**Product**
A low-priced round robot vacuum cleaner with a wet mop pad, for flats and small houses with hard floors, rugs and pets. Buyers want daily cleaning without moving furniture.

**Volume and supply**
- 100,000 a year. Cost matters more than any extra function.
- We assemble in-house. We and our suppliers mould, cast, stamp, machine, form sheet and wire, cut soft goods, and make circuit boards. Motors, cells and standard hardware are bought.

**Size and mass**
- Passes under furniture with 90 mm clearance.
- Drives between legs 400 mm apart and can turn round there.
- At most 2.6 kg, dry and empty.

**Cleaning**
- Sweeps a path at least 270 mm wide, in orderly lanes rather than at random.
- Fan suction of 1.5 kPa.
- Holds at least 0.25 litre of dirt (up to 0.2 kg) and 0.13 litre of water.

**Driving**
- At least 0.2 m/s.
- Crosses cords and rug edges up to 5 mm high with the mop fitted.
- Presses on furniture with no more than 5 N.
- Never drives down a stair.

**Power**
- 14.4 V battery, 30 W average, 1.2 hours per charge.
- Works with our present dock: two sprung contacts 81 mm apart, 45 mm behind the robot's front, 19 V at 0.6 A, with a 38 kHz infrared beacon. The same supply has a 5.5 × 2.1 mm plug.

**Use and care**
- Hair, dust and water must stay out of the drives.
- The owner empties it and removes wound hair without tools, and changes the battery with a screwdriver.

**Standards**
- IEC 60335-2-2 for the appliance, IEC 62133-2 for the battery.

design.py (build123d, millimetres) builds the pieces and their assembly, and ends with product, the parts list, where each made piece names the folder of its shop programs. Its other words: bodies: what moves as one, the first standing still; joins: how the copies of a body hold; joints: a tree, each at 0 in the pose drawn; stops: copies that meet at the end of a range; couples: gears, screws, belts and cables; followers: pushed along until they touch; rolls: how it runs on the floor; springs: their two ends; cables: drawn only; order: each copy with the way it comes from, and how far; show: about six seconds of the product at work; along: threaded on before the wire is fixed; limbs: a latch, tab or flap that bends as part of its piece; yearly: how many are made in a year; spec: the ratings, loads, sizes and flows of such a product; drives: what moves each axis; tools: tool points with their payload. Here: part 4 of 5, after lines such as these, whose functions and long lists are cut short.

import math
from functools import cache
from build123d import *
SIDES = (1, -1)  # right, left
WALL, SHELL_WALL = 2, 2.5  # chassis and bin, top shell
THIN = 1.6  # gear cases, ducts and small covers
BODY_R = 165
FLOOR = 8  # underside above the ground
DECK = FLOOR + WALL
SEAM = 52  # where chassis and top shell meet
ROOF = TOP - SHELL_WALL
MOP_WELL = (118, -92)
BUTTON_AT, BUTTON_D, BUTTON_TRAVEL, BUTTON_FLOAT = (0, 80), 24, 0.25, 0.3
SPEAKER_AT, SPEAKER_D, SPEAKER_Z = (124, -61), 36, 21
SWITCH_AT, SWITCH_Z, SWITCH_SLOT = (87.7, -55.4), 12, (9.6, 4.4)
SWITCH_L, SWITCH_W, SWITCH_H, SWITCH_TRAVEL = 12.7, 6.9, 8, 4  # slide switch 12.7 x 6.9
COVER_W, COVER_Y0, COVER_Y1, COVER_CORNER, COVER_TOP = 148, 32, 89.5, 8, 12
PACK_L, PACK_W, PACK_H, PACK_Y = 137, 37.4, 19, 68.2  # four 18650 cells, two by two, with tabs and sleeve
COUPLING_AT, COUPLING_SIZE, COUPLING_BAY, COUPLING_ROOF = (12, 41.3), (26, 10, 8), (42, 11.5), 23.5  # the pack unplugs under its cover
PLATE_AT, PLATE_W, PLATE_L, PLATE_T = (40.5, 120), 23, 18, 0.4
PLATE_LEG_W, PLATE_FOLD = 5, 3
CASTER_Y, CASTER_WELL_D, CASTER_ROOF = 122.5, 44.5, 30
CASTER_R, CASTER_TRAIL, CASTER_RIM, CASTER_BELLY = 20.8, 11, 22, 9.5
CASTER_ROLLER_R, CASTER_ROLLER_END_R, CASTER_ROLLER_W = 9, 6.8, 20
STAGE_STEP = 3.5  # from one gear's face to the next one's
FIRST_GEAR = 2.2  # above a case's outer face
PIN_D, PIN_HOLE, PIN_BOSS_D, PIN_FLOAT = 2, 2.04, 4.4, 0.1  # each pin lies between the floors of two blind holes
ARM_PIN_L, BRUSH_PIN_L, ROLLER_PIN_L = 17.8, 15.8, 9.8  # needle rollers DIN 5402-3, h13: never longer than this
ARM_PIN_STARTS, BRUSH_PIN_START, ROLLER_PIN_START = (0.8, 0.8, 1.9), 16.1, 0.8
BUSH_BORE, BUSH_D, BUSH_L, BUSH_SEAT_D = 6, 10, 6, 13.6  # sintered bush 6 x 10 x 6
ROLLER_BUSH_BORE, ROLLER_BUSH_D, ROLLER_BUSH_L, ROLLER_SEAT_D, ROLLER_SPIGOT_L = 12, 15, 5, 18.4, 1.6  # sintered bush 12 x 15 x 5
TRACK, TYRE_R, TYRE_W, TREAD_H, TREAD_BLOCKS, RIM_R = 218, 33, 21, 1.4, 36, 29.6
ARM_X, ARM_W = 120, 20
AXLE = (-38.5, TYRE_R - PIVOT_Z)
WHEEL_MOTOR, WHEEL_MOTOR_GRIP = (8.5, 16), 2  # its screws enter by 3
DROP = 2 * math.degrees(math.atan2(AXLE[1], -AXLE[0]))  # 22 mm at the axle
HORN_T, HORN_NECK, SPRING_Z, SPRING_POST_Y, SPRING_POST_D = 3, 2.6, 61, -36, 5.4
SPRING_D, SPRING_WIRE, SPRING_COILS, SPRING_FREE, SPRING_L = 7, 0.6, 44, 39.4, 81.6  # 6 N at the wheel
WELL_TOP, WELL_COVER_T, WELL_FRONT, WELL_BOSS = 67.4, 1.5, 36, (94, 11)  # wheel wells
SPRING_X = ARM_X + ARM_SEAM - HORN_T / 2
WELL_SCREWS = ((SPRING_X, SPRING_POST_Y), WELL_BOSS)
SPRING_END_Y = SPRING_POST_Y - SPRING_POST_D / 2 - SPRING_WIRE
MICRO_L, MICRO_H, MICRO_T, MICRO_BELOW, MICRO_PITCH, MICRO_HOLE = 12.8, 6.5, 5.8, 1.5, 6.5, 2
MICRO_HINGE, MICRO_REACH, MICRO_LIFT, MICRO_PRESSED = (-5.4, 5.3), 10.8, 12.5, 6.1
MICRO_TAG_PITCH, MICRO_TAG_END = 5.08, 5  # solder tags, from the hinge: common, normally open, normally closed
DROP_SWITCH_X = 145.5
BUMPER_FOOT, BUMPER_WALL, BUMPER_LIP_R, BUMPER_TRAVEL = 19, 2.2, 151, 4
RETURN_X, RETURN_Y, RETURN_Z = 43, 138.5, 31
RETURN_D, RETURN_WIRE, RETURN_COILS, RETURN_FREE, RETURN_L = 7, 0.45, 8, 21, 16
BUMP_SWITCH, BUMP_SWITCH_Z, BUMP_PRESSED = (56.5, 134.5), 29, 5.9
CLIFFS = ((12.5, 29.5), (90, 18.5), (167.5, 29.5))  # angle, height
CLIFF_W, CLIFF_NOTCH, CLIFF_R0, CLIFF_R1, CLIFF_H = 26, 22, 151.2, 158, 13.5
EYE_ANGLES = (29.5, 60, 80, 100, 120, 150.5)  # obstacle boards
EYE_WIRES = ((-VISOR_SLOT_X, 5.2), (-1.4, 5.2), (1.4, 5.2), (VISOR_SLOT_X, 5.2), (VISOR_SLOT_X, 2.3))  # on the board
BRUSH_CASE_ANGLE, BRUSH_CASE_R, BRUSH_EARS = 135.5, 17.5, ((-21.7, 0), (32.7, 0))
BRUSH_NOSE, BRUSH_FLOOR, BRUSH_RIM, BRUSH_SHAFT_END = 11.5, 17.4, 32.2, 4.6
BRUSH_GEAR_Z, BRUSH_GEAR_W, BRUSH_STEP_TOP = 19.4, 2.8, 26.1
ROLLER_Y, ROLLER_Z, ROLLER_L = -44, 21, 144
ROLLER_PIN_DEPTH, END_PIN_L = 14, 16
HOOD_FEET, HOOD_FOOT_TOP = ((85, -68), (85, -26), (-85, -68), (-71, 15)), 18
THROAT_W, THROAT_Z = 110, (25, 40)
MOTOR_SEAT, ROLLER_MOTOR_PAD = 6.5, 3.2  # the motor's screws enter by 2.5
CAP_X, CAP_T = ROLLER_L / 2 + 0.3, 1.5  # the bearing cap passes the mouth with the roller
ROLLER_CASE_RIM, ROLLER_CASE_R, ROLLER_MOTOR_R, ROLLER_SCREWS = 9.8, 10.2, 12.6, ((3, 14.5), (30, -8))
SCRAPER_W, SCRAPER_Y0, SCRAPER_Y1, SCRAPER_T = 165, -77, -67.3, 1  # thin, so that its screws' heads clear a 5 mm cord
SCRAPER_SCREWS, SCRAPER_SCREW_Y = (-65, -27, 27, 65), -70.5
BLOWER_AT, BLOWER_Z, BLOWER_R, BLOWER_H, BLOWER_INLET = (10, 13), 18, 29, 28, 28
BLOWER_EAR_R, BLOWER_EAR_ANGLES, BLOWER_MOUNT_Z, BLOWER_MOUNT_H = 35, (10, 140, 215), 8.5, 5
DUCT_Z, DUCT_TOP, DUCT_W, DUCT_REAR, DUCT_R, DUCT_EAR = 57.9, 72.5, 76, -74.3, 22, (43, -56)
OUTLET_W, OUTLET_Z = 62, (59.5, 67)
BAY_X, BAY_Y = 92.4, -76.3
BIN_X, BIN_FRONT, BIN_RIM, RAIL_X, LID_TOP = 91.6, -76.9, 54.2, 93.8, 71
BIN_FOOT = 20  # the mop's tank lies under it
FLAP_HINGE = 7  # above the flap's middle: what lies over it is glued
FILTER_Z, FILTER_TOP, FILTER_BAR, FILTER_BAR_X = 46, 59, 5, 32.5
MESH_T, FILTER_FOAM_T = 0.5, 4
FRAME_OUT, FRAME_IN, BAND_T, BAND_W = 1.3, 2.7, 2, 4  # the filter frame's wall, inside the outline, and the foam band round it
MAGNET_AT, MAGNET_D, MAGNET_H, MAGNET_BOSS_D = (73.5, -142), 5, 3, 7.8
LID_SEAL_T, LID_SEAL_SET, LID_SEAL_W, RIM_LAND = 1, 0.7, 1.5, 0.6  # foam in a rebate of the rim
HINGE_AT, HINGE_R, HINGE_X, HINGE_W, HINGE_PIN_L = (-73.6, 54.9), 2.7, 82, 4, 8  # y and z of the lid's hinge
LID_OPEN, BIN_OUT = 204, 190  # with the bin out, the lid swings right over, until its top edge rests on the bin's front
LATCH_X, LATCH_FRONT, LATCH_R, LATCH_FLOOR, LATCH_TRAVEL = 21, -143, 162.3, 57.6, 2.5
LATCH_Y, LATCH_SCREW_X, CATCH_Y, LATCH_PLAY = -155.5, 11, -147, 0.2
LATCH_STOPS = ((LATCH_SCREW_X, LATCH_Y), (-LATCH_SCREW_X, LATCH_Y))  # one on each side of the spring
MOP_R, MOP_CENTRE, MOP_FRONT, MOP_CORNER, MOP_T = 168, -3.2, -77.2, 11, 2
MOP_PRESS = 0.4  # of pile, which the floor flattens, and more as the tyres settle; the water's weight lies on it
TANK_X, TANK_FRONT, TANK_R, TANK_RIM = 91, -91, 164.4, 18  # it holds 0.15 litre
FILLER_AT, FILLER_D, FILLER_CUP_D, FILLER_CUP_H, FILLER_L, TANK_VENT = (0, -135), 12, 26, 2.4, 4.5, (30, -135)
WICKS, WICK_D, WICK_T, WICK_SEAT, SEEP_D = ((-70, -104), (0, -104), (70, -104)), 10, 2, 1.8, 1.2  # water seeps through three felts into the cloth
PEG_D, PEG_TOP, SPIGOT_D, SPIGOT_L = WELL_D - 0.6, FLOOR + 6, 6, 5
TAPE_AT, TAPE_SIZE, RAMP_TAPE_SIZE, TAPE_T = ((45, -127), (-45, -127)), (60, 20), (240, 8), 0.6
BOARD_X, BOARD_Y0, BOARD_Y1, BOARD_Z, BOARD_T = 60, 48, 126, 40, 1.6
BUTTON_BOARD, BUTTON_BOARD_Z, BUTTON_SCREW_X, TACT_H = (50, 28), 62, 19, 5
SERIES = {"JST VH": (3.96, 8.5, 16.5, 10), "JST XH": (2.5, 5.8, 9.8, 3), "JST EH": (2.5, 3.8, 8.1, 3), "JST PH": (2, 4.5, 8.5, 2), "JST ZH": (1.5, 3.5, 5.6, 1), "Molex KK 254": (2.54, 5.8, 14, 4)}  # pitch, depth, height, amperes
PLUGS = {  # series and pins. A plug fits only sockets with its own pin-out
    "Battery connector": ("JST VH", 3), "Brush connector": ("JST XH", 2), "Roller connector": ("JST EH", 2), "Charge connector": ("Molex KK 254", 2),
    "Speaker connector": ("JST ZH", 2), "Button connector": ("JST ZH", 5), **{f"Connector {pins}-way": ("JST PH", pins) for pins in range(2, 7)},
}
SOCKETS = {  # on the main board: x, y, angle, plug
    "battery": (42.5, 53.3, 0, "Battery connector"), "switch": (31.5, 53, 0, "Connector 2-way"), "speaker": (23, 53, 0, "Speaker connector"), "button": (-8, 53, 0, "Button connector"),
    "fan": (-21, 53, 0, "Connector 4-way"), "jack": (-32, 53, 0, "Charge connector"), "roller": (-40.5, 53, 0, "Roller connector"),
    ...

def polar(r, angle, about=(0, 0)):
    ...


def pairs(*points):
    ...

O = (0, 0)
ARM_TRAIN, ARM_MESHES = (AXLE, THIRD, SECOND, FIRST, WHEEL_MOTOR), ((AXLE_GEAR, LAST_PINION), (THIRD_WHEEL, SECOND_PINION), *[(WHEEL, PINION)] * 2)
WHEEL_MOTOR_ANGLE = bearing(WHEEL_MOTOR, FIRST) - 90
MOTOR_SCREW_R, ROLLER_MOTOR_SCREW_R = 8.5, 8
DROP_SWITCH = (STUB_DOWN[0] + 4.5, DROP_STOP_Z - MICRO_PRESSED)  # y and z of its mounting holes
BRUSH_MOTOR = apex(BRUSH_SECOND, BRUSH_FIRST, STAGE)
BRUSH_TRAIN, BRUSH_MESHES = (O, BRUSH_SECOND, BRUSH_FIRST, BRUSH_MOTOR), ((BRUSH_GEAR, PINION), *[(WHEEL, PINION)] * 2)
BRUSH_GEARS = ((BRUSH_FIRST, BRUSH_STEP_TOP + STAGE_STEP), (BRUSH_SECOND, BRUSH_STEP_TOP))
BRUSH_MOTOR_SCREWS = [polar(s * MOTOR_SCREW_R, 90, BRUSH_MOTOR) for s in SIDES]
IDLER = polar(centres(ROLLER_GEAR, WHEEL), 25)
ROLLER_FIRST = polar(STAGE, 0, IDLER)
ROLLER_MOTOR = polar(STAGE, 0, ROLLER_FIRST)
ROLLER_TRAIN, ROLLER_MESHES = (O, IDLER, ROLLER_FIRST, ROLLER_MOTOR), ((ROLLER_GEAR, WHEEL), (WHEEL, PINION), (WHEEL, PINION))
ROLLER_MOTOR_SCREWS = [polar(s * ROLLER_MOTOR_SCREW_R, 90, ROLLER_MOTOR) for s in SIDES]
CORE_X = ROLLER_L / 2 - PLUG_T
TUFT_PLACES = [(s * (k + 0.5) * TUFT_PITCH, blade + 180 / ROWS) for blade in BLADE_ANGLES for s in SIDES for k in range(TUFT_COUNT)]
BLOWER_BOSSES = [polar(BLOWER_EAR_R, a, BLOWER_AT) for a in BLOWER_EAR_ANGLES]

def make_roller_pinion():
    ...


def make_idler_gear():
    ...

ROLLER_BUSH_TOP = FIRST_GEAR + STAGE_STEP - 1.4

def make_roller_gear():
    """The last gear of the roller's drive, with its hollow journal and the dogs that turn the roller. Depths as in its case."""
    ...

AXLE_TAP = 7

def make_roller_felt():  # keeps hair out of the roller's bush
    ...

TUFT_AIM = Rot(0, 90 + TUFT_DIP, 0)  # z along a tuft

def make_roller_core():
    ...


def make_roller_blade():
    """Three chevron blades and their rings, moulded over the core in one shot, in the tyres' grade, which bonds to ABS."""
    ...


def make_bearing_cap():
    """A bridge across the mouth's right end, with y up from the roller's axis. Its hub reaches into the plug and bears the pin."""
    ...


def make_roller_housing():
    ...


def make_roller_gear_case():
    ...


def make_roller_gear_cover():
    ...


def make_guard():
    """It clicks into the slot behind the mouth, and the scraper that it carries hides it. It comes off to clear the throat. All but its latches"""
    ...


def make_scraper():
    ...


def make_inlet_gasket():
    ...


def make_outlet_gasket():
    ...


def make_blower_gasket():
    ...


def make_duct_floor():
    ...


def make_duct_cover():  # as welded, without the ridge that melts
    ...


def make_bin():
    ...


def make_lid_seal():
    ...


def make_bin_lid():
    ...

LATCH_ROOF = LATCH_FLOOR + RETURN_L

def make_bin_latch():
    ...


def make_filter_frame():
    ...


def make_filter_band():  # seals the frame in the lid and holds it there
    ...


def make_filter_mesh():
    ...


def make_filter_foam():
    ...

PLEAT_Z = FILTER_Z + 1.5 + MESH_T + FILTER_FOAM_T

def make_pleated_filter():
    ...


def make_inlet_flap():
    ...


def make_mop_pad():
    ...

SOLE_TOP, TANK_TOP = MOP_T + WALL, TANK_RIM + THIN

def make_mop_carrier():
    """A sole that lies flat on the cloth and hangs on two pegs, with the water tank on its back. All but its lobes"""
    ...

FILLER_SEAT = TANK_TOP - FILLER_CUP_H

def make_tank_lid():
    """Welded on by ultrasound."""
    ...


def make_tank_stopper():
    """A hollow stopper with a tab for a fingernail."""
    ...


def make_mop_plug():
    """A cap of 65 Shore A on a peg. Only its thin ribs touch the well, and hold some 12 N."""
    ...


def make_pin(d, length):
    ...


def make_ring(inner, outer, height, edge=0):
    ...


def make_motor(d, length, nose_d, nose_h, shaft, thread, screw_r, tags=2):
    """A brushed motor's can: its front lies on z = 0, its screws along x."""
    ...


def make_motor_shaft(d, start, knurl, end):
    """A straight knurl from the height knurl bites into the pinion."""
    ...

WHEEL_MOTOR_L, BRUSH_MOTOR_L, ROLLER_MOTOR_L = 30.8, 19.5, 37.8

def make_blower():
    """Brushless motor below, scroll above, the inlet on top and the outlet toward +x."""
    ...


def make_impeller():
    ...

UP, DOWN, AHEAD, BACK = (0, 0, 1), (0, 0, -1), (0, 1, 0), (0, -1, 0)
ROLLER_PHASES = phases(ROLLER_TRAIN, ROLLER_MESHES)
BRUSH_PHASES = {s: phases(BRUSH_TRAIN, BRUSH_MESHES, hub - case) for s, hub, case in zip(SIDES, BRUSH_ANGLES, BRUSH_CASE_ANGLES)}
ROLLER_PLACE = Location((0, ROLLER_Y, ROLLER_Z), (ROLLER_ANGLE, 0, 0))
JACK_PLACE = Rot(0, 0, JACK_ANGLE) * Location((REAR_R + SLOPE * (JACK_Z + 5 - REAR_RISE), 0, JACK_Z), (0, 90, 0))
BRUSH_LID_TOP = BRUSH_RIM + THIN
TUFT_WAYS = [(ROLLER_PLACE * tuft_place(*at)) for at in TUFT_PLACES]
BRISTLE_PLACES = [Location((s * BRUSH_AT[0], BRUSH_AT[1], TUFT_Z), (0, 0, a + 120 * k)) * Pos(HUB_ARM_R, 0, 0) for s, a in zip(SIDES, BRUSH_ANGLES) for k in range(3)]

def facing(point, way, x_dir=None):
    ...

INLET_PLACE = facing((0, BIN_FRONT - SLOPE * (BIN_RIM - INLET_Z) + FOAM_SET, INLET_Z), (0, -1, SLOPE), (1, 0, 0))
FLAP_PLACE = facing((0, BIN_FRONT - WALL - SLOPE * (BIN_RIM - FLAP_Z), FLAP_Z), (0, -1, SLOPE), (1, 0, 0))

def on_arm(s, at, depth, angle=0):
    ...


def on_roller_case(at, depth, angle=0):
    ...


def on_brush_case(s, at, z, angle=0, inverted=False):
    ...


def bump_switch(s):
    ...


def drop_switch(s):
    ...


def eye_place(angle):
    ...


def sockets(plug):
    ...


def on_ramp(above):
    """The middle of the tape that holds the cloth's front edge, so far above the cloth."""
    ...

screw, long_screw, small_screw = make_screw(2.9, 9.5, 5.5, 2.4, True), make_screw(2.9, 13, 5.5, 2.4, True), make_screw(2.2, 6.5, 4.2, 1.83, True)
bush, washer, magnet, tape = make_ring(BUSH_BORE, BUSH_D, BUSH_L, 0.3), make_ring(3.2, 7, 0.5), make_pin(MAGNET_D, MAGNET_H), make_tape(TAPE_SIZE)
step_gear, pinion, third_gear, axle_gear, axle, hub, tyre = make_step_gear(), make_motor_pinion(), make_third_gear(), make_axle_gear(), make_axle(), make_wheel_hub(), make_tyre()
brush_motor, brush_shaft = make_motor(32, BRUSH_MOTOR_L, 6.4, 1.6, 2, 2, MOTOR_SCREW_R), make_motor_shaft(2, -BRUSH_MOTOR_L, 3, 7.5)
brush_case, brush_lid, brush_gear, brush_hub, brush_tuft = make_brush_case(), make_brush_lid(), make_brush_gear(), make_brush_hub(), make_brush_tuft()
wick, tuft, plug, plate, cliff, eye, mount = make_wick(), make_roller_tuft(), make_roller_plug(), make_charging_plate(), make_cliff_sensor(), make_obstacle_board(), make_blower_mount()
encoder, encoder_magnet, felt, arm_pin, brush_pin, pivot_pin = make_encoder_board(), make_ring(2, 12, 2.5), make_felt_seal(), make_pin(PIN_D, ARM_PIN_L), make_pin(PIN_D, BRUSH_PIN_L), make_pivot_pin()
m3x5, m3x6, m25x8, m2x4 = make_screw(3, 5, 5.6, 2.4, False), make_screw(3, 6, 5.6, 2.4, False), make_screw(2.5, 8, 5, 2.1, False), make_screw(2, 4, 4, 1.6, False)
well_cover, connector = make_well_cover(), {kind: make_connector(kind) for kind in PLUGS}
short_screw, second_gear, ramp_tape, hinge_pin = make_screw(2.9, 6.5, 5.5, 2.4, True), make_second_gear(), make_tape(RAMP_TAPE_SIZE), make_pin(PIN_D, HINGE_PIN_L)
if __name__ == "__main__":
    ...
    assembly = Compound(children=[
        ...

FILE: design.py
        *[facing((0, 0, WELL_TOP + WELL_COVER_T * (s < 0)), (0, 0, s), (s, 0, 0)) * well_cover for s in SIDES],  # Well cover
        *[Location((s * x, y, WELL_TOP + WELL_COVER_T)) * screw for s in SIDES for x, y in WELL_SCREWS],  # Well screw

        *[on_brush_case(s, O, 0) * brush_case for s in SIDES],  # Brush case
        *[on_brush_case(s, O, 0) * brush_lid for s in SIDES],  # Brush lid
        *[on_brush_case(s, at, BRUSH_LID_TOP) * screw for s in SIDES for at in BRUSH_EARS],  # Brush case screw
        *[on_brush_case(s, BRUSH_MOTOR, BRUSH_LID_TOP, 90, True) * brush_motor for s in SIDES],  # Brush motor
        *[on_brush_case(s, BRUSH_MOTOR, BRUSH_LID_TOP, 0, True) * brush_shaft for s in SIDES],  # Brush motor shaft
        *[on_brush_case(s, at, BRUSH_RIM, 0, True) * m2x4 for s in SIDES for at in BRUSH_MOTOR_SCREWS],  # Brush motor screw
        *[on_brush_case(s, at, BRUSH_PIN_START) * brush_pin for s in SIDES for at in BRUSH_TRAIN[:3]],  # Brush gear pin
        *[on_brush_case(s, BRUSH_MOTOR, BRUSH_GEARS[0][1] + 0.8, BRUSH_PHASES[s][3], True) * pinion for s in SIDES],  # Motor pinion
        *[on_brush_case(s, *BRUSH_GEARS[k], BRUSH_PHASES[s][2 - k], True) * step_gear for s in SIDES for k in (0, 1)],  # Step gear
        *[on_brush_case(s, O, BRUSH_GEAR_Z, BRUSH_PHASES[s][0]) * brush_gear for s in SIDES],  # Brush gear
        *[on_brush_case(s, O, BRUSH_FLOOR + THIN - BUSH_L) * bush for s in SIDES],  # Bush
        *[on_brush_case(s, O, BRUSH_NOSE - 1) * felt for s in SIDES],  # Felt seal
        *[on_brush_case(s, O, 0, BRUSH_PHASES[s][0]) * brush_hub for s in SIDES],  # Brush hub
        *[place * brush_tuft for place in BRISTLE_PLACES],  # Brush tuft

        Location() * make_roller_housing(),  # Roller housing-1
        *[Location((*at, HOOD_FOOT_TOP + WALL)) * screw for at in HOOD_FEET],  # Housing screw
        on_roller_case(O, 0) * make_roller_gear_case(),  # Roller gear case-1
        on_roller_case(O, 0) * make_roller_gear_cover(),  # Roller gear cover-1
        *[on_roller_case(at, ROLLER_CASE_RIM + WALL) * small_screw for at in ROLLER_SCREWS],  # Gear cover screw
        on_roller_case(ROLLER_MOTOR, -WALL - 0.3, 90) * make_motor(27.7, ROLLER_MOTOR_L, 10, 2, 2.3, 2.5, ROLLER_MOTOR_SCREW_R, 5),  # Roller motor-1
        on_roller_case(ROLLER_MOTOR, -WALL - 0.3) * make_motor_shaft(2.3, -ROLLER_MOTOR_L, 4, 12),  # Roller motor shaft-1
        *[on_roller_case(at, ROLLER_MOTOR_PAD) * m25x8 for at in ROLLER_MOTOR_SCREWS],  # Roller motor screw
        *[on_roller_case(at, ROLLER_PIN_START) * make_pin(PIN_D, ROLLER_PIN_L) for at in ROLLER_TRAIN[:3]],  # Roller gear pin
        on_roller_case(ROLLER_MOTOR, FIRST_GEAR, ROLLER_PHASES[3]) * make_roller_pinion(),  # Roller pinion-1
        on_roller_case(ROLLER_FIRST, FIRST_GEAR, ROLLER_PHASES[2]) * step_gear,  # Step gear-7
        on_roller_case(IDLER, FIRST_GEAR + STAGE_STEP, ROLLER_PHASES[1]) * make_idler_gear(),  # Idler gear-1
        on_roller_case(O, 0) * make_roller_gear(),  # Roller gear-1
        on_roller_case(O, ROLLER_BUSH_TOP - ROLLER_BUSH_L) * make_ring(ROLLER_BUSH_BORE, ROLLER_BUSH_D, ROLLER_BUSH_L, 0.3),  # Roller bush-1
        on_roller_case(O, -ROLLER_SPIGOT_L - 1) * make_roller_felt(),  # Roller felt-1
        ROLLER_PLACE * make_roller_core(),  # Roller core-1
        ROLLER_PLACE * make_roller_blade(),  # Roller blade-1
        *[place * tuft for place in TUFT_WAYS],  # Roller tuft
        *[facing((s * CORE_X, ROLLER_Y, ROLLER_Z), (s, 0, 0), AHEAD) * plug for s in SIDES],  # Roller plug
        facing((CORE_X - ROLLER_PIN_DEPTH, ROLLER_Y, ROLLER_Z), (1, 0, 0)) * make_pin(3, END_PIN_L),  # Roller pin-1
        facing((CAP_X, ROLLER_Y, ROLLER_Z), (1, 0, 0), AHEAD) * make_bearing_cap(),  # Bearing cap-1
        Location() * make_guard(),  # Guard-1
        Location() * make_scraper(),  # Scraper-1
        *[facing((x, SCRAPER_SCREW_Y, FLOOR - SCRAPER_T), DOWN) * small_screw for x in SCRAPER_SCREWS],  # Scraper screw

        Location((*BLOWER_AT, BLOWER_Z)) * make_blower(),  # Blower-1
        Location((*BLOWER_AT, BLOWER_Z)) * make_impeller(),  # Impeller-1
        *[Location((*at, BLOWER_Z + BLOWER_MOUNT_Z)) * mount for at in BLOWER_BOSSES],  # Blower mount
        *[Location((*at, BLOWER_Z + BLOWER_MOUNT_Z + BLOWER_MOUNT_H)) * long_screw for at in BLOWER_BOSSES],  # Blower screw
        Location((*BLOWER_AT, BLOWER_Z + BLOWER_H)) * make_blower_gasket(),  # Blower gasket-1
        Location() * make_duct_floor(),  # Duct floor-1
        Location() * make_duct_cover(),  # Duct cover-1
        *[Location((*at, DUCT_Z + THIN)) * screw for at in pairs(DUCT_EAR)],  # Duct screw
        INLET_PLACE * make_inlet_gasket(),  # Inlet gasket-1
        facing((0, DUCT_REAR + 0.03, sum(OUTLET_Z) / 2), BACK, (1, 0, 0)) * make_outlet_gasket(),  # Outlet gasket-1

        Location() * make_bin(),  # Bin-1
        Location() * make_bin_lid(),  # Bin lid-1
        Location((0, 0, BIN_RIM - LID_SEAL_SET)) * make_lid_seal(),  # Lid seal-1
        *[facing((s * (HINGE_X + HINGE_W), *HINGE_AT), (-s, 0, 0)) * hinge_pin for s in SIDES],  # Hinge pin
        *[Location((*at, z)) * magnet for z in (BIN_RIM - MAGNET_H, BIN_RIM) for at in pairs(MAGNET_AT)],  # Magnet
        FLAP_PLACE * make_inlet_flap(),  # Inlet flap-1
        Location() * make_filter_frame(),  # Filter frame-1
        Location((0, 0, FILTER_TOP - BAND_W - 0.1)) * make_filter_band(),  # Filter band-1
        Location((0, 0, PLEAT_Z - FILTER_FOAM_T - MESH_T)) * make_filter_mesh(),  # Filter mesh-1
        Location((0, 0, PLEAT_Z - FILTER_FOAM_T)) * make_filter_foam(),  # Filter foam-1
        Location((0, 0, PLEAT_Z)) * make_pleated_filter(),  # Pleated filter-1
        Location() * make_bin_latch(),  # Bin latch-1
        *[Location((*at, LATCH_FLOOR - THIN - 0.5)) * washer for at in LATCH_STOPS],  # Washer
        *[facing((*at, LATCH_FLOOR - THIN - 0.5), DOWN) * screw for at in LATCH_STOPS],  # Latch screw

        Location() * make_mop_carrier(),  # Mop carrier-1
        Location() * make_tank_lid(),  # Tank lid-1
        Location((*FILLER_AT, FILLER_SEAT)) * make_tank_stopper(),  # Tank stopper-1
        *[Location((*at, MOP_T + WICK_SEAT - WICK_T)) * wick for at in WICKS],  # Wick
        *[Location((*at, PEG_TOP)) * make_mop_plug() for at in pairs(MOP_WELL)],  # Mop plug
        *[Location((*at, MOP_T + TAPE_T)) * tape for at in TAPE_AT],  # Hook tape
        *[Location((*at, MOP_T)) * tape for at in TAPE_AT],  # Loop tape
        on_ramp(TAPE_T) * ramp_tape,  # Ramp hook tape-1
        on_ramp(0) * ramp_tape,  # Ramp loop tape-1
        Location((0, 0, -MOP_PRESS)) * make_mop_pad(),  # Mop pad-1
    ])


# ---------------------------------------------------------------- product
BLACK, WHITE, GREY, CREAM = "#303030 plastic", "#ececec plastic", "#b4b4b4 plastic", "#f0ead8 plastic"
ACETAL = "acetal (POM)"
NAMES = {1: "right", -1: "left"}
CORE_COLOURS = ("red", "black", "yellow", "white", "blue", "green")


def made(material, finish, *names, **words):
    return {name: {"folder": name.lower().replace(" ", "_"), "material": material, "finish": finish, **words} for name in names}


def bought(what, *names, **words):
    return {name: {"bought": what, **words} for name in names}


def copies(name, first, last=None):
    return [f"{name}-{k}" for k in range(first, (last or first) + 1)]


def share(name, s, each=1, after=0):
    """One side's copies of a piece: the right side has the first ones."""
    first = after + 1 + each * (s < 0)
    return copies(name, first, first + each - 1)


def one(name, s, after=0):
    return share(name, s, 1, after)[0]


def tapped(d, pitch, r):
    return [{"male": False, "d": d, "pitch": pitch, "from": [s * r, 0, 0], "to": [s * r, 0, -4]} for s in SIDES]


def spot(place):
    return [round(v, 3) for v in place.position]


def way(place, axis=UP):
    return [round(v, 4) for v in (place * Pos(*axis)).position - place.position]


def hinge(name, on, place, **words):
    return {"name": name, "type": "hinge", "on": on, "moves": name, "at": spot(place), "axis": way(place), **words}


def slide(name, on, at, axis, travel, **words):
    return {"name": name, "type": "slide", "on": on, "moves": name, "at": at, "axis": axis, "range": [0, travel], **words}


def put(names, towards=None, travel=30, **words):
    return {"put": [names] if isinstance(names, str) else names, **({"from": towards, "travel": travel} if towards else {}), **words}


def group(name, *steps):
    return {"group": name, "steps": list(steps)}


def train(shafts, gears, meshes):
    """Couples from a train's output to its motor."""
    return [{"follows": b, "drive": a, "ratio": -big[0] / small[0], "between": [gear_b, gear_a]} for a, b, gear_a, gear_b, (big, small) in zip(shafts, shafts[1:], gears, gears[1:], meshes)]


def lead(socket, *points, end, spread=(0, 0, 0), offsets=None, pins=None, d=1, body="frame"):
    """The cores of a lead, side by side from their plug on the main board through points. They arrive in the direction end, each spread further on, or each at its own offset."""
    x, y, angle, kind = SOCKETS[socket]
    series, count = PLUGS[kind]
    pitch, _, height, _ = SERIES[series]
    pins, row = pins or range(count), Vector(*polar(1, angle))
    path = [Vector(x, y, BOARD_Z + BOARD_T + height), *map(Vector, points)]
    ways = [Vector(UP), *[((b - m).normalized() + (m - a).normalized()).normalized() for a, m, b in zip(path, path[1:], path[2:])], Vector(end)]
    across = [row]
    for heading in ways[1:-1]:
        across.append((across[-1] - heading * across[-1].dot(heading)).normalized())
    cores = []
    for k, pin in enumerate(pins):
        place = k - (len(pins) - 1) / 2
        shifts = [row * pitch * (pin - (count - 1) / 2), *[v * d * place for v in across[1:]], Vector(offsets[k]) if offsets else Vector(spread) * place]
        bodies = ["frame"] * len(points) + [body]
        through = [[on, [round(v, 2) for v in p + shift], [round(v, 3) for v in w]] for on, p, shift, w in zip(bodies, path, shifts, ways)]
        cores.append({"d": d, "finish": f"{CORE_COLOURS[pin]} rubber", "through": through})
    return cores


def arm_parts(s):
    side = NAMES[s].title()
    return f"{side} arm case-1", f"{side} arm cover-1"


def wheel_shafts(s):
    return [f"{NAMES[s]} {name}" for name in ("wheel", "third gear", "second gear", "first gear", "wheel rotor")]


def wheel_gears(s):
    return [one("Axle gear", s), one("Third gear", s), one("Second gear", s), one("Step gear", s), one("Motor pinion", s)]


def brush_shafts(s):
    return [f"{NAMES[s]} brush{name}" for name in ("", " second gear", " first gear", " rotor")]


def brush_gears(s):
    return [one("Brush gear", s), *reversed(share("Step gear", s, 2, 2)), one("Motor pinion", s, 2)]


ROLLER_SHAFTS, ROLLER_GEARS = ["roller", "roller idler", "roller first gear", "roller rotor"], ["Roller gear-1", "Idler gear-1", "Step gear-7", "Roller pinion-1"]
ROLLER_TUFTS = copies("Roller tuft", 1, len(TUFT_PLACES))
CONNECTORS = [name for kind in PLUGS for name in copies(kind, 1, len(sockets(kind)))]
LEVERS = [(f"{NAMES[s]} {kind} lever", place(s)) for kind, place in (("bump", bump_switch), ("drop", drop_switch)) for s in SIDES]

def side_bodies(s):
    side = NAMES[s]
    bodies = {name: [gear] for name, gear in zip(wheel_shafts(s) + brush_shafts(s), wheel_gears(s) + brush_gears(s))}
    bodies[f"{side} arm"] = [*arm_parts(s), *share("Arm screw", s, 3), one("Wheel motor", s), one("Encoder board", s), *share("Wheel motor screw", s, 2), *share("Arm gear pin", s, 3), *share("Bush", s, 2)]
    bodies[f"{side} wheel"] += [one(name, s) for name in ("Axle", "Wheel hub", "Tyre", "Wheel screw")]
    bodies[f"{side} wheel rotor"] += [one("Wheel motor shaft", s), one("Encoder magnet", s)]
    bodies[f"{side} brush"] += [one("Brush hub", s), *share("Brush tuft", s, 3)]
    bodies[f"{side} brush rotor"] += [one("Brush motor shaft", s)]
    return bodies


def side_joints(s):
    arm = f"{NAMES[s]} arm"
    across = lambda at: on_arm(1, at, s * TRACK / 2 - ARM_X)
    return [hinge(arm, "frame", on_arm(1, O, s * (ARM_X + ARM_W / 2) - ARM_X), range=[0, round(DROP, 1)], lifted=True, holds_by="load"),
            hinge(wheel_shafts(s)[0], arm, across(AXLE)),
            *[hinge(name, arm, on_arm(1, at, s * (ARM_X + 6) - ARM_X)) for name, at in zip(wheel_shafts(s)[1:], ARM_TRAIN[1:])],
            *[hinge(name, "frame", on_brush_case(s, at, BRUSH_STEP_TOP - 4)) for name, at in zip(brush_shafts(s), BRUSH_TRAIN)]]


def side_joins(s):
    case, brush_case = arm_parts(s)[0], one("Brush case", s)
    pressed = [*[(name, case) for name in share("Bush", s, 2)], (one("Motor pinion", s), one("Wheel motor shaft", s)), (one("Axle gear", s), one("Axle", s)), (one("Pivot pin", s), "Chassis-1"),
               (one("Bush", s, 4), brush_case), (one("Motor pinion", s, 2), one("Brush motor shaft", s)), (one("Hinge pin", s), "Bin lid-1"), (one("Mop plug", s), "Chassis-1"),
               *[(name, one("Brush hub", s)) for name in share("Brush tuft", s, 3)]]  # a tuft's wire anchor bites into its hole
    glued = [(one("Felt seal", s), brush_case), (one("Roller plug", s), "Roller core-1"),
             (one("Magnet", s), "Bin-1"), (one("Magnet", s, 2), "Bin lid-1"), (one("Mop plug", s), "Mop carrier-1"),
             (one("Wheel screw", s), one("Axle", s))]  # thread locker
    return [*[[a, b, "press"] for a, b in pressed], *[[a, b, "glue"] for a, b in glued],
            [one("Tyre", s), one("Wheel hub", s), "overmould"], [one("Brush hub", s), one("Brush gear", s), "snap"], [one("Charging plate", s), "Chassis-1", "stake"]]


def wheel_module(s):
    (case, cover), side, out, inward = arm_parts(s), NAMES[s], (s, 0, 0), (-s, 0, 0)
    bushes, gears = share("Bush", s, 2), wheel_gears(s)
    return [group(f"{side} wheel", put(one("Wheel hub", s)), put(one("Tyre", s), inward)),
            group(f"{side} axle", put(one("Axle", s)), put(gears[0], out)),
            group(f"{side} arm", put(case), put(bushes[0], inward), put(bushes[1], out), put(share("Arm gear pin", s, 3), out),
                  put([one(name, s) for name in ("Wheel motor", "Wheel motor shaft", "Encoder board", "Encoder magnet")], inward), put(share("Wheel motor screw", s, 2), out),
                  *[put(gear, out) for gear in reversed(gears[1:])], put(f"@{side} axle", out, 50), put(cover, out), put(share("Arm screw", s, 3), out),
                  put(f"@{side} wheel", inward, 60), put(one("Wheel screw", s), inward)),
            put([one("Microswitch", s, 2), one("Microswitch lever", s, 2)], UP, 50), put(f"@{side} arm", UP, 80), put(one("Pivot pin", s), out, 60), put(one("Arm spring", s), UP)]


def brush_drive(s):
    side, pins, gears = NAMES[s], share("Brush gear pin", s, 3), brush_gears(s)
    return [group(f"{side} brush lid", put(one("Brush lid", s)), put([one("Brush motor", s), one("Brush motor shaft", s)], UP), put(share("Brush motor screw", s, 2), DOWN), put(gears[3], DOWN)),
            group(f"{side} brush drive", put(one("Brush case", s)), put(one("Bush", s, 4), UP), put(one("Felt seal", s), DOWN), put(pins[1:], UP), *[put(gear, UP) for gear in gears[:3]], put(pins[0], UP),
                  put(f"@{side} brush lid", UP)),
            put(f"@{side} brush drive", UP, 70), put(share("Brush case screw", s, 2), UP, 40)]


def side_brush(s):
    tufts = [put(name, way(BRISTLE_PLACES[int(name[-1]) - 1] * TUFT_AIM), 15) for name in share("Brush tuft", s, 3)]
    return [group(f"{NAMES[s]} brush", put(one("Brush hub", s)), *tufts), put(f"@{NAMES[s]} brush", DOWN)]


def side_leads(s):
    side = NAMES[s]
    at = lambda *points: [(s * x, y, z) for x, y, z in points]
    outward = lambda angle: (s * polar(1, angle)[0], polar(1, angle)[1], 0)
    along = lambda angle, step: [step * v for v in outward(angle + 90)]
    encoder = on_arm(s, WHEEL_MOTOR, -WHEEL_MOTOR_L - 6.8, WHEEL_MOTOR_ANGLE) * Pos(8.6, 0, 0)
    brush = on_brush_case(s, BRUSH_MOTOR, BRUSH_LID_TOP + BRUSH_MOTOR_L + 2)
    eye_ways = (((44, 110, 65), (76, 106, 68), (104, 73, 58), (119, 68, 49)), ((46, 116, 63), (66, 118, 53)), ((29, 129, 59), (25, 138, 52)))
    boards = [eye_place(90 - s * (90 - angle)) for angle in EYE_ANGLES[:3]]
    eyes = [lead(f"{side} eye {k}", *at(*points), spot(board), end=way(board), offsets=[way(board, hole) for hole in EYE_WIRES], d=0.8)
            for k, (board, points) in enumerate(zip(boards, eye_ways), 1)]
    cliff_angle, cliff_z = CLIFFS[0]
    dock = [(30, 126, 60)] if s > 0 else [(8, 129, 62), (-26, 131, 60)]
    leads = [lead(f"{side} wheel", *at((63, 73, 62), (70, 64, 53)), spot(encoder), end=(s, 0, 0), spread=way(encoder, (0, 2, 0)), pins=(0, 1, 3, 4, 5), body=f"{side} arm"),
             lead(f"{side} drop", *at((70, 77, 62), (108, 68, 62), (133, 59, 61), (143, 44, 58), (144.5, 30, 42), (145, 25, 22), (DROP_SWITCH_X, 17, 15.6),
                                     (DROP_SWITCH_X, DROP_SWITCH[0] + MICRO_TAG_PITCH / 2, DROP_SWITCH[1] - MICRO_TAG_END)),
                  end=(0, *polar(1, 155)), spread=(0, -MICRO_TAG_PITCH, 0), d=0.8),  # from below to the common and the normally open tag
             lead(f"{side} brush", *at((69, 88.5, 66)), spot(brush), end=DOWN, spread=way(brush, (0, s * 21, 0))),  # crossed on the left motor
             lead(f"{side} cliff", *at((68, 106, 64), (105, 74, 65), (135, 57, 65), (146, 39, 58), (*polar(CLIFF_R0 + 0.8, cliff_angle), cliff_z + CLIFF_H)), end=DOWN, spread=along(cliff_angle, -2 * s), d=0.8),
             lead(f"{side} bump", *at((51, 126, 59), (54, 129, 49), (BUMP_SWITCH[0] - 2.5, BUMP_SWITCH[1] - 4.5, BUMP_SWITCH_Z + 3.5)), end=DOWN, spread=(5, 0, 0), d=0.8),
             lead("dock", *dock, *at((39.5, 129.5, 46), (PLATE_AT[0], PLATE_AT[1] + PLATE_L / 2 - PLATE_FOLD, DECK + PLATE_T)), end=DOWN, pins=[s < 0], d=1.4), *eyes]
    return [core for cores in leads for core in cores]


WHEEL_UNIT = "brushed DC motor 370, 12 V, 6000 rpm, 2.5 mN m, 18 mN m at stall, knurled shaft, with Hall encoder"
BRUSH_UNIT = "brushed DC motor 500, 12 V, 7500 rpm, 1.2 mN m, 6 mN m at stall, knurled shaft"
ROLLER_UNIT = "brushed DC motor RS-385, 12 V, 9500 rpm, 8 mN m, 45 mN m at stall, knurled shaft"
BLOWER_UNIT = "brushless vacuum fan motor with scroll, 14.4 V 15 W, 20000 rpm, 1.5 kPa, ball bearings, speed signal, on sleeved rubber mounts"
MICRO_UNIT, SWITCH_UNIT = "lever microswitch KW10, 12.8 x 5.8 x 6.5, 1 A, 0.3 N", "slide switch SS-12D, changeover, solder tags, 2 A"
TACT_UNIT = "tact switch TS-1102S, 5 high, 50 mA, 1.6 N"

product = {
    "name": "Robot vacuum with mop pad",
    "yearly": 100000,
    "pieces": {
        **made("ABS", BLACK, "Chassis", "Battery cover", "Guard", "Roller housing", "Roller gear case", "Roller gear cover", "Roller core", "Roller plug", "Duct floor", "Duct cover",
               "Right arm case", "Right arm cover", "Left arm case", "Left arm cover", "Wheel hub", "Well cover", "Brush case", "Brush lid"),
        **made("ABS", WHITE, "Top shell", "Bumper"), **made("ABS", GREY, "Bumper strip", "Filter frame"), **made("ABS", "#c8302e plastic", "Bin lid"), **made("ABS", "#3c4048 plastic", "Mop carrier", "Tank lid"),
        **made("PC", "clear", "Bin", "Button"), **made("PC", "#1c1418 plastic", "Bumper window"), **made("PC", "#f6f6f6 plastic", "Top panel"),
        **made("PP", "#dcc224 plastic", "Brush hub"), **made(ACETAL, BLACK, "Caster body", "Roller gear", "Bearing cap"), **made("PA6", "#3a3a3a plastic", "Caster roller"), **made(ACETAL, "#6e6e6e plastic", "Bin latch"),
        **made(ACETAL, "white plastic", "Step gear", "Second gear", "Axle gear"),
        **made("PA6", CREAM, "Motor pinion", "Roller pinion", "Idler gear", "Brush gear"), **made("PA6-GF30", CREAM, "Third gear"),
        **made("TPE", "#262626 rubber", "Tyre", "Roller blade", "Mop plug", "Tank stopper"), **made("TPE", "#1e2228 rubber", "Scraper"), **made("rubber EPDM", "grey rubber", "Inlet flap"),
        **made("foam", "dark grey foam", "Battery pad", "Inlet gasket", "Outlet gasket", "Blower gasket", "Filter foam"), **made("felt", "grey felt", "Felt seal", "Roller felt", "Wick"),
        **made("fabric", "#8c8c9c fabric", "Filter mesh"), **made("fabric", "#8a92a8 fabric", "Mop pad"),
        **made("brass C260", "nickel", "Charging plate", set=True), **made("cold-heading steel C10C", "zinc steel", "Caster stem", "Pivot pin"),
        **made("cold-heading steel C10C", "steel", "Axle", threads=[{"male": False, "d": 3, "pitch": 0.5, "from": [0, 0, 0], "to": [0, 0, AXLE_TAP]}]),
        **made("spring steel", "steel", "Arm spring"), **made("stainless steel 304", "stainless steel", "Return spring"),
        **made("FR4", "blue", "Main board", "Button board", "Obstacle board"),

        **bought("TAPPING 2.9x9.5", "Shell screw", "Well screw", "Brush case screw", "Housing screw", "Duct screw", "Latch screw", "Keeper screw", finish="blackened steel"),
        **bought("TAPPING 2.9x13", "Blower screw", finish="blackened steel"), **bought("TAPPING 2.9x6.5", "Board screw", finish="blackened steel"),
        **bought("TAPPING 1.7x12", "Switch screw", finish="blackened steel"),
        **bought("TAPPING 2.2x6.5", "Button board screw", "Strip screw", "Cover screw", "Arm screw", "Gear cover screw", "Scraper screw", finish="blackened steel"),
        # The machine screws have a patch of thread locker.
        **bought("ISO7045 M3x5", "Wheel motor screw"), **bought("ISO7045 M3x6", "Wheel screw"), **bought("ISO7045 M2.5x8", "Roller motor screw"), **bought("ISO7045 M2x4", "Brush motor screw"),
        **bought("ISO7089 M3", "Washer", "Keeper washer"), **bought("ISO4035 M8x1", "Jack nut"), **bought("JACK 5.5x2.1", "Charging jack"), **bought("MAGNET 5x3", "Magnet"),
        **{f"{name} gear pin": {"bought": f"needle roller DIN 5402-3, {PIN_D} x {length}", "material": "bearing steel 100Cr6, hardened and ground", "finish": "steel", "grams": round(0.025 * length, 2)}
           for name, length in (("Arm", ARM_PIN_L), ("Brush", BRUSH_PIN_L), ("Roller", ROLLER_PIN_L))},
        **bought("knurled pin 2 x 8", "Hinge pin", material="stainless steel 303", finish="stainless steel", grams=0.2),
        **bought("ISO2338 3x28", "Caster axle"), **bought("ISO2338 3x16", "Roller pin"),
        **bought("sintered bronze bush 6 x 10 x 6", "Bush", material="sintered bronze SINT-A50, oil-soaked", finish="bronze", grams=2),
        **bought("sintered bronze bush 12 x 15 x 5", "Roller bush", material="sintered bronze SINT-A50, oil-soaked", finish="bronze", grams=2.1),
        **bought(WHEEL_UNIT, "Wheel motor", material="steel", finish="zinc steel", grams=52, threads=tapped(3, 0.5, MOTOR_SCREW_R)),
        **bought(WHEEL_UNIT, "Wheel motor shaft", material="steel", finish="steel", grams=1.1),
        **bought(WHEEL_UNIT, "Encoder board", material="FR4", finish="green", grams=1.6), **bought(WHEEL_UNIT, "Encoder magnet", material="ferrite", finish="dark grey", grams=1.2),
        **bought(BRUSH_UNIT, "Brush motor", material="steel", finish="zinc steel", grams=45, threads=tapped(2, 0.4, MOTOR_SCREW_R)),
        **bought(BRUSH_UNIT, "Brush motor shaft", material="steel", finish="steel", grams=0.7),
        **bought(ROLLER_UNIT, "Roller motor", material="steel", finish="zinc steel", grams=75, threads=tapped(2.5, 0.45, ROLLER_MOTOR_SCREW_R)),
        **bought(ROLLER_UNIT, "Roller motor shaft", material="steel", finish="steel", grams=1.6),
        **bought(BLOWER_UNIT, "Blower", material="PBT", finish="black plastic", grams=95), **bought(BLOWER_UNIT, "Impeller", material="PBT", finish="grey plastic", grams=12),
        **bought(BLOWER_UNIT, "Blower mount", material="rubber", finish="blue rubber", grams=0.3),
        **bought("Li-ion pack 4S1P 18650, 14.4 V 2600 mAh, with protection circuit and thermistor", "Battery", material="sleeved cells", finish="#2a62c8 plastic", grams=195),
        **bought(MICRO_UNIT, "Microswitch", material="pbt", finish="black plastic", grams=0.5), **bought(MICRO_UNIT, "Microswitch lever", material="stainless steel 301", finish="stainless steel", grams=0.1),
        **bought(SWITCH_UNIT, "Main switch", material="zinc steel", finish="blackened steel", grams=1.5), **bought(SWITCH_UNIT, "Main switch lever", material="pom", finish="black plastic", grams=0.3),
        **bought(TACT_UNIT, "Tact switch", material="PA6", finish="black plastic", grams=0.2), **bought(TACT_UNIT, "Tact plunger", material="PA6", finish="black plastic", grams=0.05),
        **bought("mylar speaker 36 mm, 8 ohm, 1 W", "Speaker", material="zinc steel", finish="blackened steel", grams=9),
        **bought("infrared cliff sensor 3.3 V, emitter and phototransistor in a tinted case", "Cliff sensor", material="PC", finish="#181818 plastic", grams=3),
        **bought("wire-to-wire plug and socket, 3 ways at 3 mm, 7 A, keyed and latched", "Battery coupling", material="PA66", finish="white plastic", grams=2.5),
        **{kind: {"bought": f"{series} header and plug, {pins} ways, {SERIES[series][3]} A", "material": "PA66", "finish": "white plastic", "grams": round(0.004 * pins * SERIES[series][0] ** 2 * SERIES[series][2], 2)}
           for kind, (series, pins) in PLUGS.items()},
        **bought("nylon bristle bundle 3.5 x 45, with wire anchor", "Brush tuft", material="PA6", finish="#101010 plastic", grams=0.3),
        **bought("nylon bristle tuft 2 x 14, with wire anchor", "Roller tuft", material="PA6", finish="#161616 plastic", grams=0.04, flexible=True),
        **bought("pleated filter element, class E11, edge bonded", "Pleated filter", material="nonwoven polyester", finish="white", grams=12),
        **bought("self-adhesive foam tape 2 x 4", "Filter band", material="foam", finish="dark grey foam", grams=0.3),
        **bought("self-adhesive soft foam tape 1 x 1.5", "Lid seal", material="foam", finish="dark grey foam", grams=0.1),
        **bought("hook-and-loop tape 20 wide", "Hook tape", "Loop tape", material="PA6 fabric", finish="grey fabric", grams=0.4),
        **bought("hook-and-loop tape 8 wide", "Ramp hook tape", "Ramp loop tape", material="PA6 fabric", finish="grey fabric", grams=0.7),
    },
    "bodies": {
        "frame": ["Chassis-1"], **side_bodies(1), **side_bodies(-1),
        **{name: [gear] for name, gear in zip(ROLLER_SHAFTS[1:3], ROLLER_GEARS[1:3])},
        "roller": ["Roller gear-1", "Roller core-1", "Roller pin-1", *copies("Roller plug", 1, 2), "Roller blade-1", *ROLLER_TUFTS],
        "roller rotor": ["Roller pinion-1", "Roller motor shaft-1"], "fan": ["Impeller-1"],
        "caster swivel": ["Caster body-1", "Caster stem-1", "Caster axle-1"], "caster roller": ["Caster roller-1"],
        "bumper": ["Bumper-1", "Bumper window-1", "Bumper strip-1", *copies("Strip screw", 1, 8)],
        **{name: [f"Microswitch lever-{k}"] for k, (name, _) in enumerate(LEVERS, 1)},
        "bin": ["Bin-1", *copies("Magnet", 1, 2), "Lid seal-1", "Inlet flap-1"],
        "bin lid": ["Bin lid-1", *copies("Magnet", 3, 4), *copies("Hinge pin", 1, 2), "Filter frame-1", "Filter band-1", "Filter mesh-1", "Filter foam-1", "Pleated filter-1", "Return spring-3"],
        "bin latch": ["Bin latch-1", *copies("Washer", 1, 2), *copies("Latch screw", 1, 2)], "button": ["Button-1", "Tact plunger-1"], "main switch": ["Main switch lever-1"],
    },
    "joins": [
        *side_joins(1), *side_joins(-1),
        *[[name, "Roller core-1", "press"] for name in ROLLER_TUFTS],  # each is held by its wire anchor
        ["Roller blade-1", "Roller core-1", "overmould"], ["Roller pin-1", "Roller plug-1", "glue"], ["Roller pinion-1", "Roller motor shaft-1", "press"], ["Roller bush-1", "Roller gear case-1", "press"], ["Roller felt-1", "Roller gear case-1", "glue"],
        ["Caster stem-1", "Caster body-1", "press"], ["Caster axle-1", "Caster body-1", "snap"], ["Guard-1", "Roller housing-1", "snap"], ["Bearing cap-1", "Chassis-1", "snap"],
        ["Speaker-1", "Chassis-1", "glue"], ["Battery pad-1", "Chassis-1", "glue"], ["Top panel-1", "Top shell-1", "glue"], ["Bumper window-1", "Bumper-1", "glue"],
        *[[name, "Main board-1", "solder"] for name in CONNECTORS], ["Tact switch-1", "Button board-1", "solder"],
        ["Duct cover-1", "Duct floor-1", "weld"], ["Blower gasket-1", "Blower-1", "glue"], ["Inlet gasket-1", "Roller housing-1", "glue"], ["Outlet gasket-1", "Duct cover-1", "glue"],
        ["Inlet flap-1", "Bin-1", "glue"], ["Lid seal-1", "Bin-1", "glue"], ["Filter mesh-1", "Filter frame-1", "glue"],
        ["Filter band-1", "Filter frame-1", "glue"], ["Filter band-1", "Bin lid-1", "press"],  # foam and pleats lie free in the frame, under the lid's stops, and lift out to be washed
        *[[name, "Mop carrier-1", "glue"] for name in (*copies("Hook tape", 1, 2), "Ramp hook tape-1")], *[[name, "Mop pad-1", "sew"] for name in (*copies("Loop tape", 1, 2), "Ramp loop tape-1")],
        ["Tank lid-1", "Mop carrier-1", "weld"], ["Tank stopper-1", "Tank lid-1", "press"], *[[name, "Mop carrier-1", "press"] for name in copies("Wick", 1, len(WICKS))],
    ],
    "joints": [
        *side_joints(1), *side_joints(-1),
        *[hinge(name, "frame", on_roller_case(at, 6)) for name, at in zip(ROLLER_SHAFTS, ROLLER_TRAIN)],
        hinge("fan", "frame", Location((*BLOWER_AT, BLOWER_Z + 6))),
        hinge("caster swivel", "frame", Location((0, CASTER_Y, CASTER_ROOF))),
        hinge("caster roller", "caster swivel", Location((0, CASTER_Y + CASTER_TRAIL, CASTER_ROLLER_R), (0, 90, 0))),
        slide("bumper", "frame", [0, BODY_R - WALL, RETURN_Z], BACK, BUMPER_TRAVEL),  # a flank hit swings it by up to 1 degree about its tongues, and presses that side's switch alone
        *[hinge(name, "frame", place * Location((*MICRO_HINGE, MICRO_T / 2), (180, 0, 0)), range=[0, 10.5]) for name, place in LEVERS],
        slide("bin latch", "bin lid", [0, LATCH_Y, LID_TOP], DOWN, LATCH_TRAVEL),
        slide("bin", "frame", [0, BAY_Y - 30, SEAM], BACK, BIN_OUT, comes_out=True, after={"bin latch": LATCH_TRAVEL}),
        hinge("bin lid", "bin", facing((0, *HINGE_AT), (-1, 0, 0)), range=[0, LID_OPEN], holds_by="hand", after={"bin": BIN_OUT}),  # two pairs of magnets keep it shut
        slide("button", "frame", [*BUTTON_AT, ROOF], DOWN, BUTTON_TRAVEL),
        slide("main switch", "frame", [*SWITCH_AT, SWITCH_Z], [1, 0, 0], SWITCH_TRAVEL),
    ],
    "stops": [
        *[stop for s in SIDES for stop in ({"joint": f"{NAMES[s]} arm", "at": 0, "between": [arm_parts(s)[0], "Top shell-1"]},
                                           {"joint": f"{NAMES[s]} arm", "at": round(DROP, 1), "between": [arm_parts(s)[1], "Chassis-1"]})],
        {"joint": "bumper", "at": 0, "between": ["Bumper strip-1", "Chassis-1"]}, {"joint": "bumper", "at": BUMPER_TRAVEL, "between": ["Bumper-1", "Chassis-1"]},
        {"joint": "bin latch", "at": 0, "between": ["Washer-1", "Bin lid-1"]}, {"joint": "bin latch", "at": LATCH_TRAVEL, "between": ["Bin latch-1", "Bin lid-1"]},
        *[{"joint": "bin lid", "at": at, "between": ["Bin lid-1", "Bin-1"]} for at in (0, LID_OPEN)],
    ],
    "couples": [*[c for s in SIDES for c in train(wheel_shafts(s), wheel_gears(s), ARM_MESHES) + train(brush_shafts(s), brush_gears(s), BRUSH_MESHES)], *train(ROLLER_SHAFTS, ROLLER_GEARS, ROLLER_MESHES)],
    "followers": [{"joint": name, "between": [f"Microswitch lever-{k}", cam], "toward": -1} for k, ((name, _), cam) in enumerate(zip(LEVERS, ("Bumper-1", "Bumper-1", arm_parts(1)[1], arm_parts(-1)[1])), 1)],
    # Wheels 67.5:1, side brushes 45:1, roller 7:1; each stage passes 92%. Speeds are under the rated load; current limits set the peaks.
    "drives": [
        *[{"joint": f"{NAMES[s]} wheel", "by": [one("Wheel motor", s), one("Wheel motor shaft", s)], "rated": 0.12, "peak": 0.6, "speed": 455} for s in SIDES],
        *[{"joint": f"{NAMES[s]} brush", "by": [one("Brush motor", s), one("Brush motor shaft", s)], "rated": 0.04, "peak": 0.15, "speed": 800} for s in SIDES],
        {"joint": "roller", "by": ["Roller motor-1", "Roller motor shaft-1"], "rated": 0.043, "peak": 0.13, "speed": 6690},
        {"joint": "fan", "by": ["Blower-1", "Impeller-1"], "rated": 0.0045, "peak": 0.012, "speed": 120000},
    ],
    # Dirt and water lean on the mop and press it down. With the mop off, the centre of mass stays ahead of the axle, with a full bin too.
    "tools": [{"on": "Bin-1", "at": [0, BAY_Y - 35, BIN_FOOT + 12], "payload_kg": 0.2}, {"on": "Mop carrier-1", "at": [0, TANK_FRONT - 32, (SOLE_TOP + TANK_RIM) / 2], "payload_kg": 0.15}],
    "rolls": {"along": AHEAD, "wheels": [["right wheel", "Tyre-1"], ["left wheel", "Tyre-2"], ["caster roller", "Caster roller-1"]]},
    "limbs": [{"name": "flap", "of": "Inlet flap-1", "box": [[-THROAT_W, -THROAT_W, -1], [THROAT_W, FLAP_HINGE, 1]], "at": spot(FLAP_PLACE * Pos(0, FLAP_HINGE, 0.25)), "axis": [-1, 0, 0], "range": [0, 60]}],
    "springs": [
        *[{"copy": one("Arm spring", s), "from": ["frame", [s * SPRING_X, SPRING_END_Y, SPRING_Z]], "to": [f"{NAMES[s]} arm", [s * SPRING_X, SPRING_END_Y + SPRING_L, SPRING_Z]]} for s in SIDES],
        *[{"copy": one("Return spring", s), "from": ["frame", [s * RETURN_X, RETURN_Y, RETURN_Z]], "to": ["bumper", [s * RETURN_X, RETURN_Y + RETURN_L, RETURN_Z]]} for s in SIDES],
        {"copy": "Return spring-3", "from": ["bin lid", [0, LATCH_Y, LATCH_FLOOR]], "to": ["bin latch", [0, LATCH_Y, LATCH_ROOF]]},
    ],
    # Rails: the pack gives 14.4 V, 2.3 A running, through a 5 A fuse and the transistor that the main switch works ("battery", "switch" leads).
    #   A step-down converter makes 5 V, 1 A (amplifier), a regulator 3.3 V, 0.4 A (controller, gyroscope, radio, sensors, infrared emitters).
    #   19 V, 0.6 A from the plates or the jack ("dock", "jack") reach the pack through a charger chip that works by itself and ends at 16.7 V:
    #   it wakes a flat pack, with the main switch on or off. Two diodes feed the converter from the pack or from the dock.
    # The 12 V motors are pulsed down from the pack's voltage.
    # Wheel motors, 0.2 A, 0.7 A at the limit: a DRV8870 bridge each; their Hall encoders go to timer inputs in the same "wheel" lead.
    # Roller, 0.8 A, 2 A at the limit, and side brushes, 0.15 A each: low-side transistors with shunts ("roller", "brush").
    #   The two brush motors are wired with opposite polarity, so that both brushes sweep inward.
    #   A resettable 1.5 A fuse in the roller's feed cuts off a locked motor without the controller.
    # Blower, 1 A: its own driver, with speed command and speed signal ("fan"). There are no brakes.
    # Bump and drop switches and the button: digital inputs ("bump", "drop", "button"); a dropped wheel stops all drives.
    #   If the wheel then settles, the robot had only risen against an obstacle, and backs away.
    # Cliff sensors and obstacle boards: analogue inputs ("cliff", "eye"). Each obstacle board's 38 kHz receiver has a digital input of its own:
    #   the outer four find the dock's beacon, the front pair steers onto it. Speaker: class D amplifier ("speaker").
    "cables": [
        *side_leads(1), *side_leads(-1),
        *lead("battery", (47, 48, 63), (48, 42, 52), (37, 42, 37), (30, 41.5, 24.5), (COUPLING_AT[0] + COUPLING_SIZE[0] / 2, COUPLING_AT[1], COVER_TOP + 3.5), end=(-1, 0, 0), spread=(0, 3, 0), d=1.6),
        *[{"d": 1.6, "finish": f"{CORE_COLOURS[k]} rubber", "through": [["frame", [COUPLING_AT[0] - COUPLING_SIZE[0] / 2, COUPLING_AT[1] + 3 * (k - 1), COVER_TOP + 3.5], [-1, 0, 0]],
                                                                     ["frame", [COUPLING_AT[0] - COUPLING_BAY[0] / 2 + 1.4 + 1.8 * k, PACK_Y - PACK_W / 2 + 0.5, COVER_TOP + 6.5], list(AHEAD)]]} for k in range(3)],
        *lead("switch", (42, 40, 60), (66, 0, 57), (83, -38, 47), (SWITCH_AT[0] - 2.35, SWITCH_AT[1], SWITCH_Z + SWITCH_H + 3.2), end=DOWN, spread=(4.7, 0, 0)),
        *lead("speaker", (35, 42, 63), (68, -8, 62), (90, -46, 53), (118, -50, 40), (SPEAKER_AT[0], SPEAKER_AT[1] + 11, SPEAKER_Z + 4.1), end=DOWN, spread=(4, 0, 0)),
        *lead("button", (-15, 61, 56), (-30, 84, 56), (-16, 108, 56), (14, 104, 56), (18, 78, 56), (8, 57, 58), (-4, 56, 64),  # a loop, so that the top shell lifts off before it is unplugged
              (SOCKETS["button"][0], BUTTON_AT[1] - BUTTON_BOARD[1] / 2 + 1, BUTTON_BOARD_Z + BOARD_T + 1.3), end=AHEAD, spread=(1, 0, 0), d=0.8),
        *lead("fan", (-24, 43, 59), (-28, 30, 47), (-25, 17, 27), (BLOWER_AT[0] - 19, BLOWER_AT[1], BLOWER_Z + 4), end=(1, 0, 0), spread=(0, 1.4, 0), d=1.2),
        *lead("roller", (-38, 40, 60), (-30, 10, 52), (-22, 0, 40), spot(on_roller_case(ROLLER_MOTOR, -WALL - ROLLER_MOTOR_L - 5.3)), end=(-1, 0, 0), spread=(0, 0, 18), d=1.4),
        *lead("jack", (-44, 38, 62), (-70, -10, 60), (-90, -52, 52), (-114, -71, 46), spot(JACK_PLACE * Pos(0, 0, -13)), end=way(JACK_PLACE), spread=(0, 0, 3), d=1.4),
        *lead("front cliff", (6, 134, 61), (0, 150, 47), (0, CLIFF_R0 + 0.8, CLIFFS[1][1] + CLIFF_H), end=DOWN, spread=(2, 0, 0), d=0.8),
    ],
    "order": [
        put("Chassis-1"), put(copies("Charging plate", 1, 2), DOWN), put("Battery pad-1", DOWN), put("Speaker-1", UP, 50), put(["Main switch-1", "Main switch lever-1"], UP, 50),
        put("Keeper washer-1", UP), put("Keeper screw-1", UP),
        put("Charging jack-1", way(JACK_PLACE)), put("Jack nut-1", way(JACK_PLACE, DOWN), 15),
        group("caster roller", put("Caster roller-1"), put("Caster axle-1", (1, 0, 0))), group("caster", put("Caster body-1"), put("@caster roller", DOWN)),
        put("@caster", DOWN), put("Caster stem-1", UP),
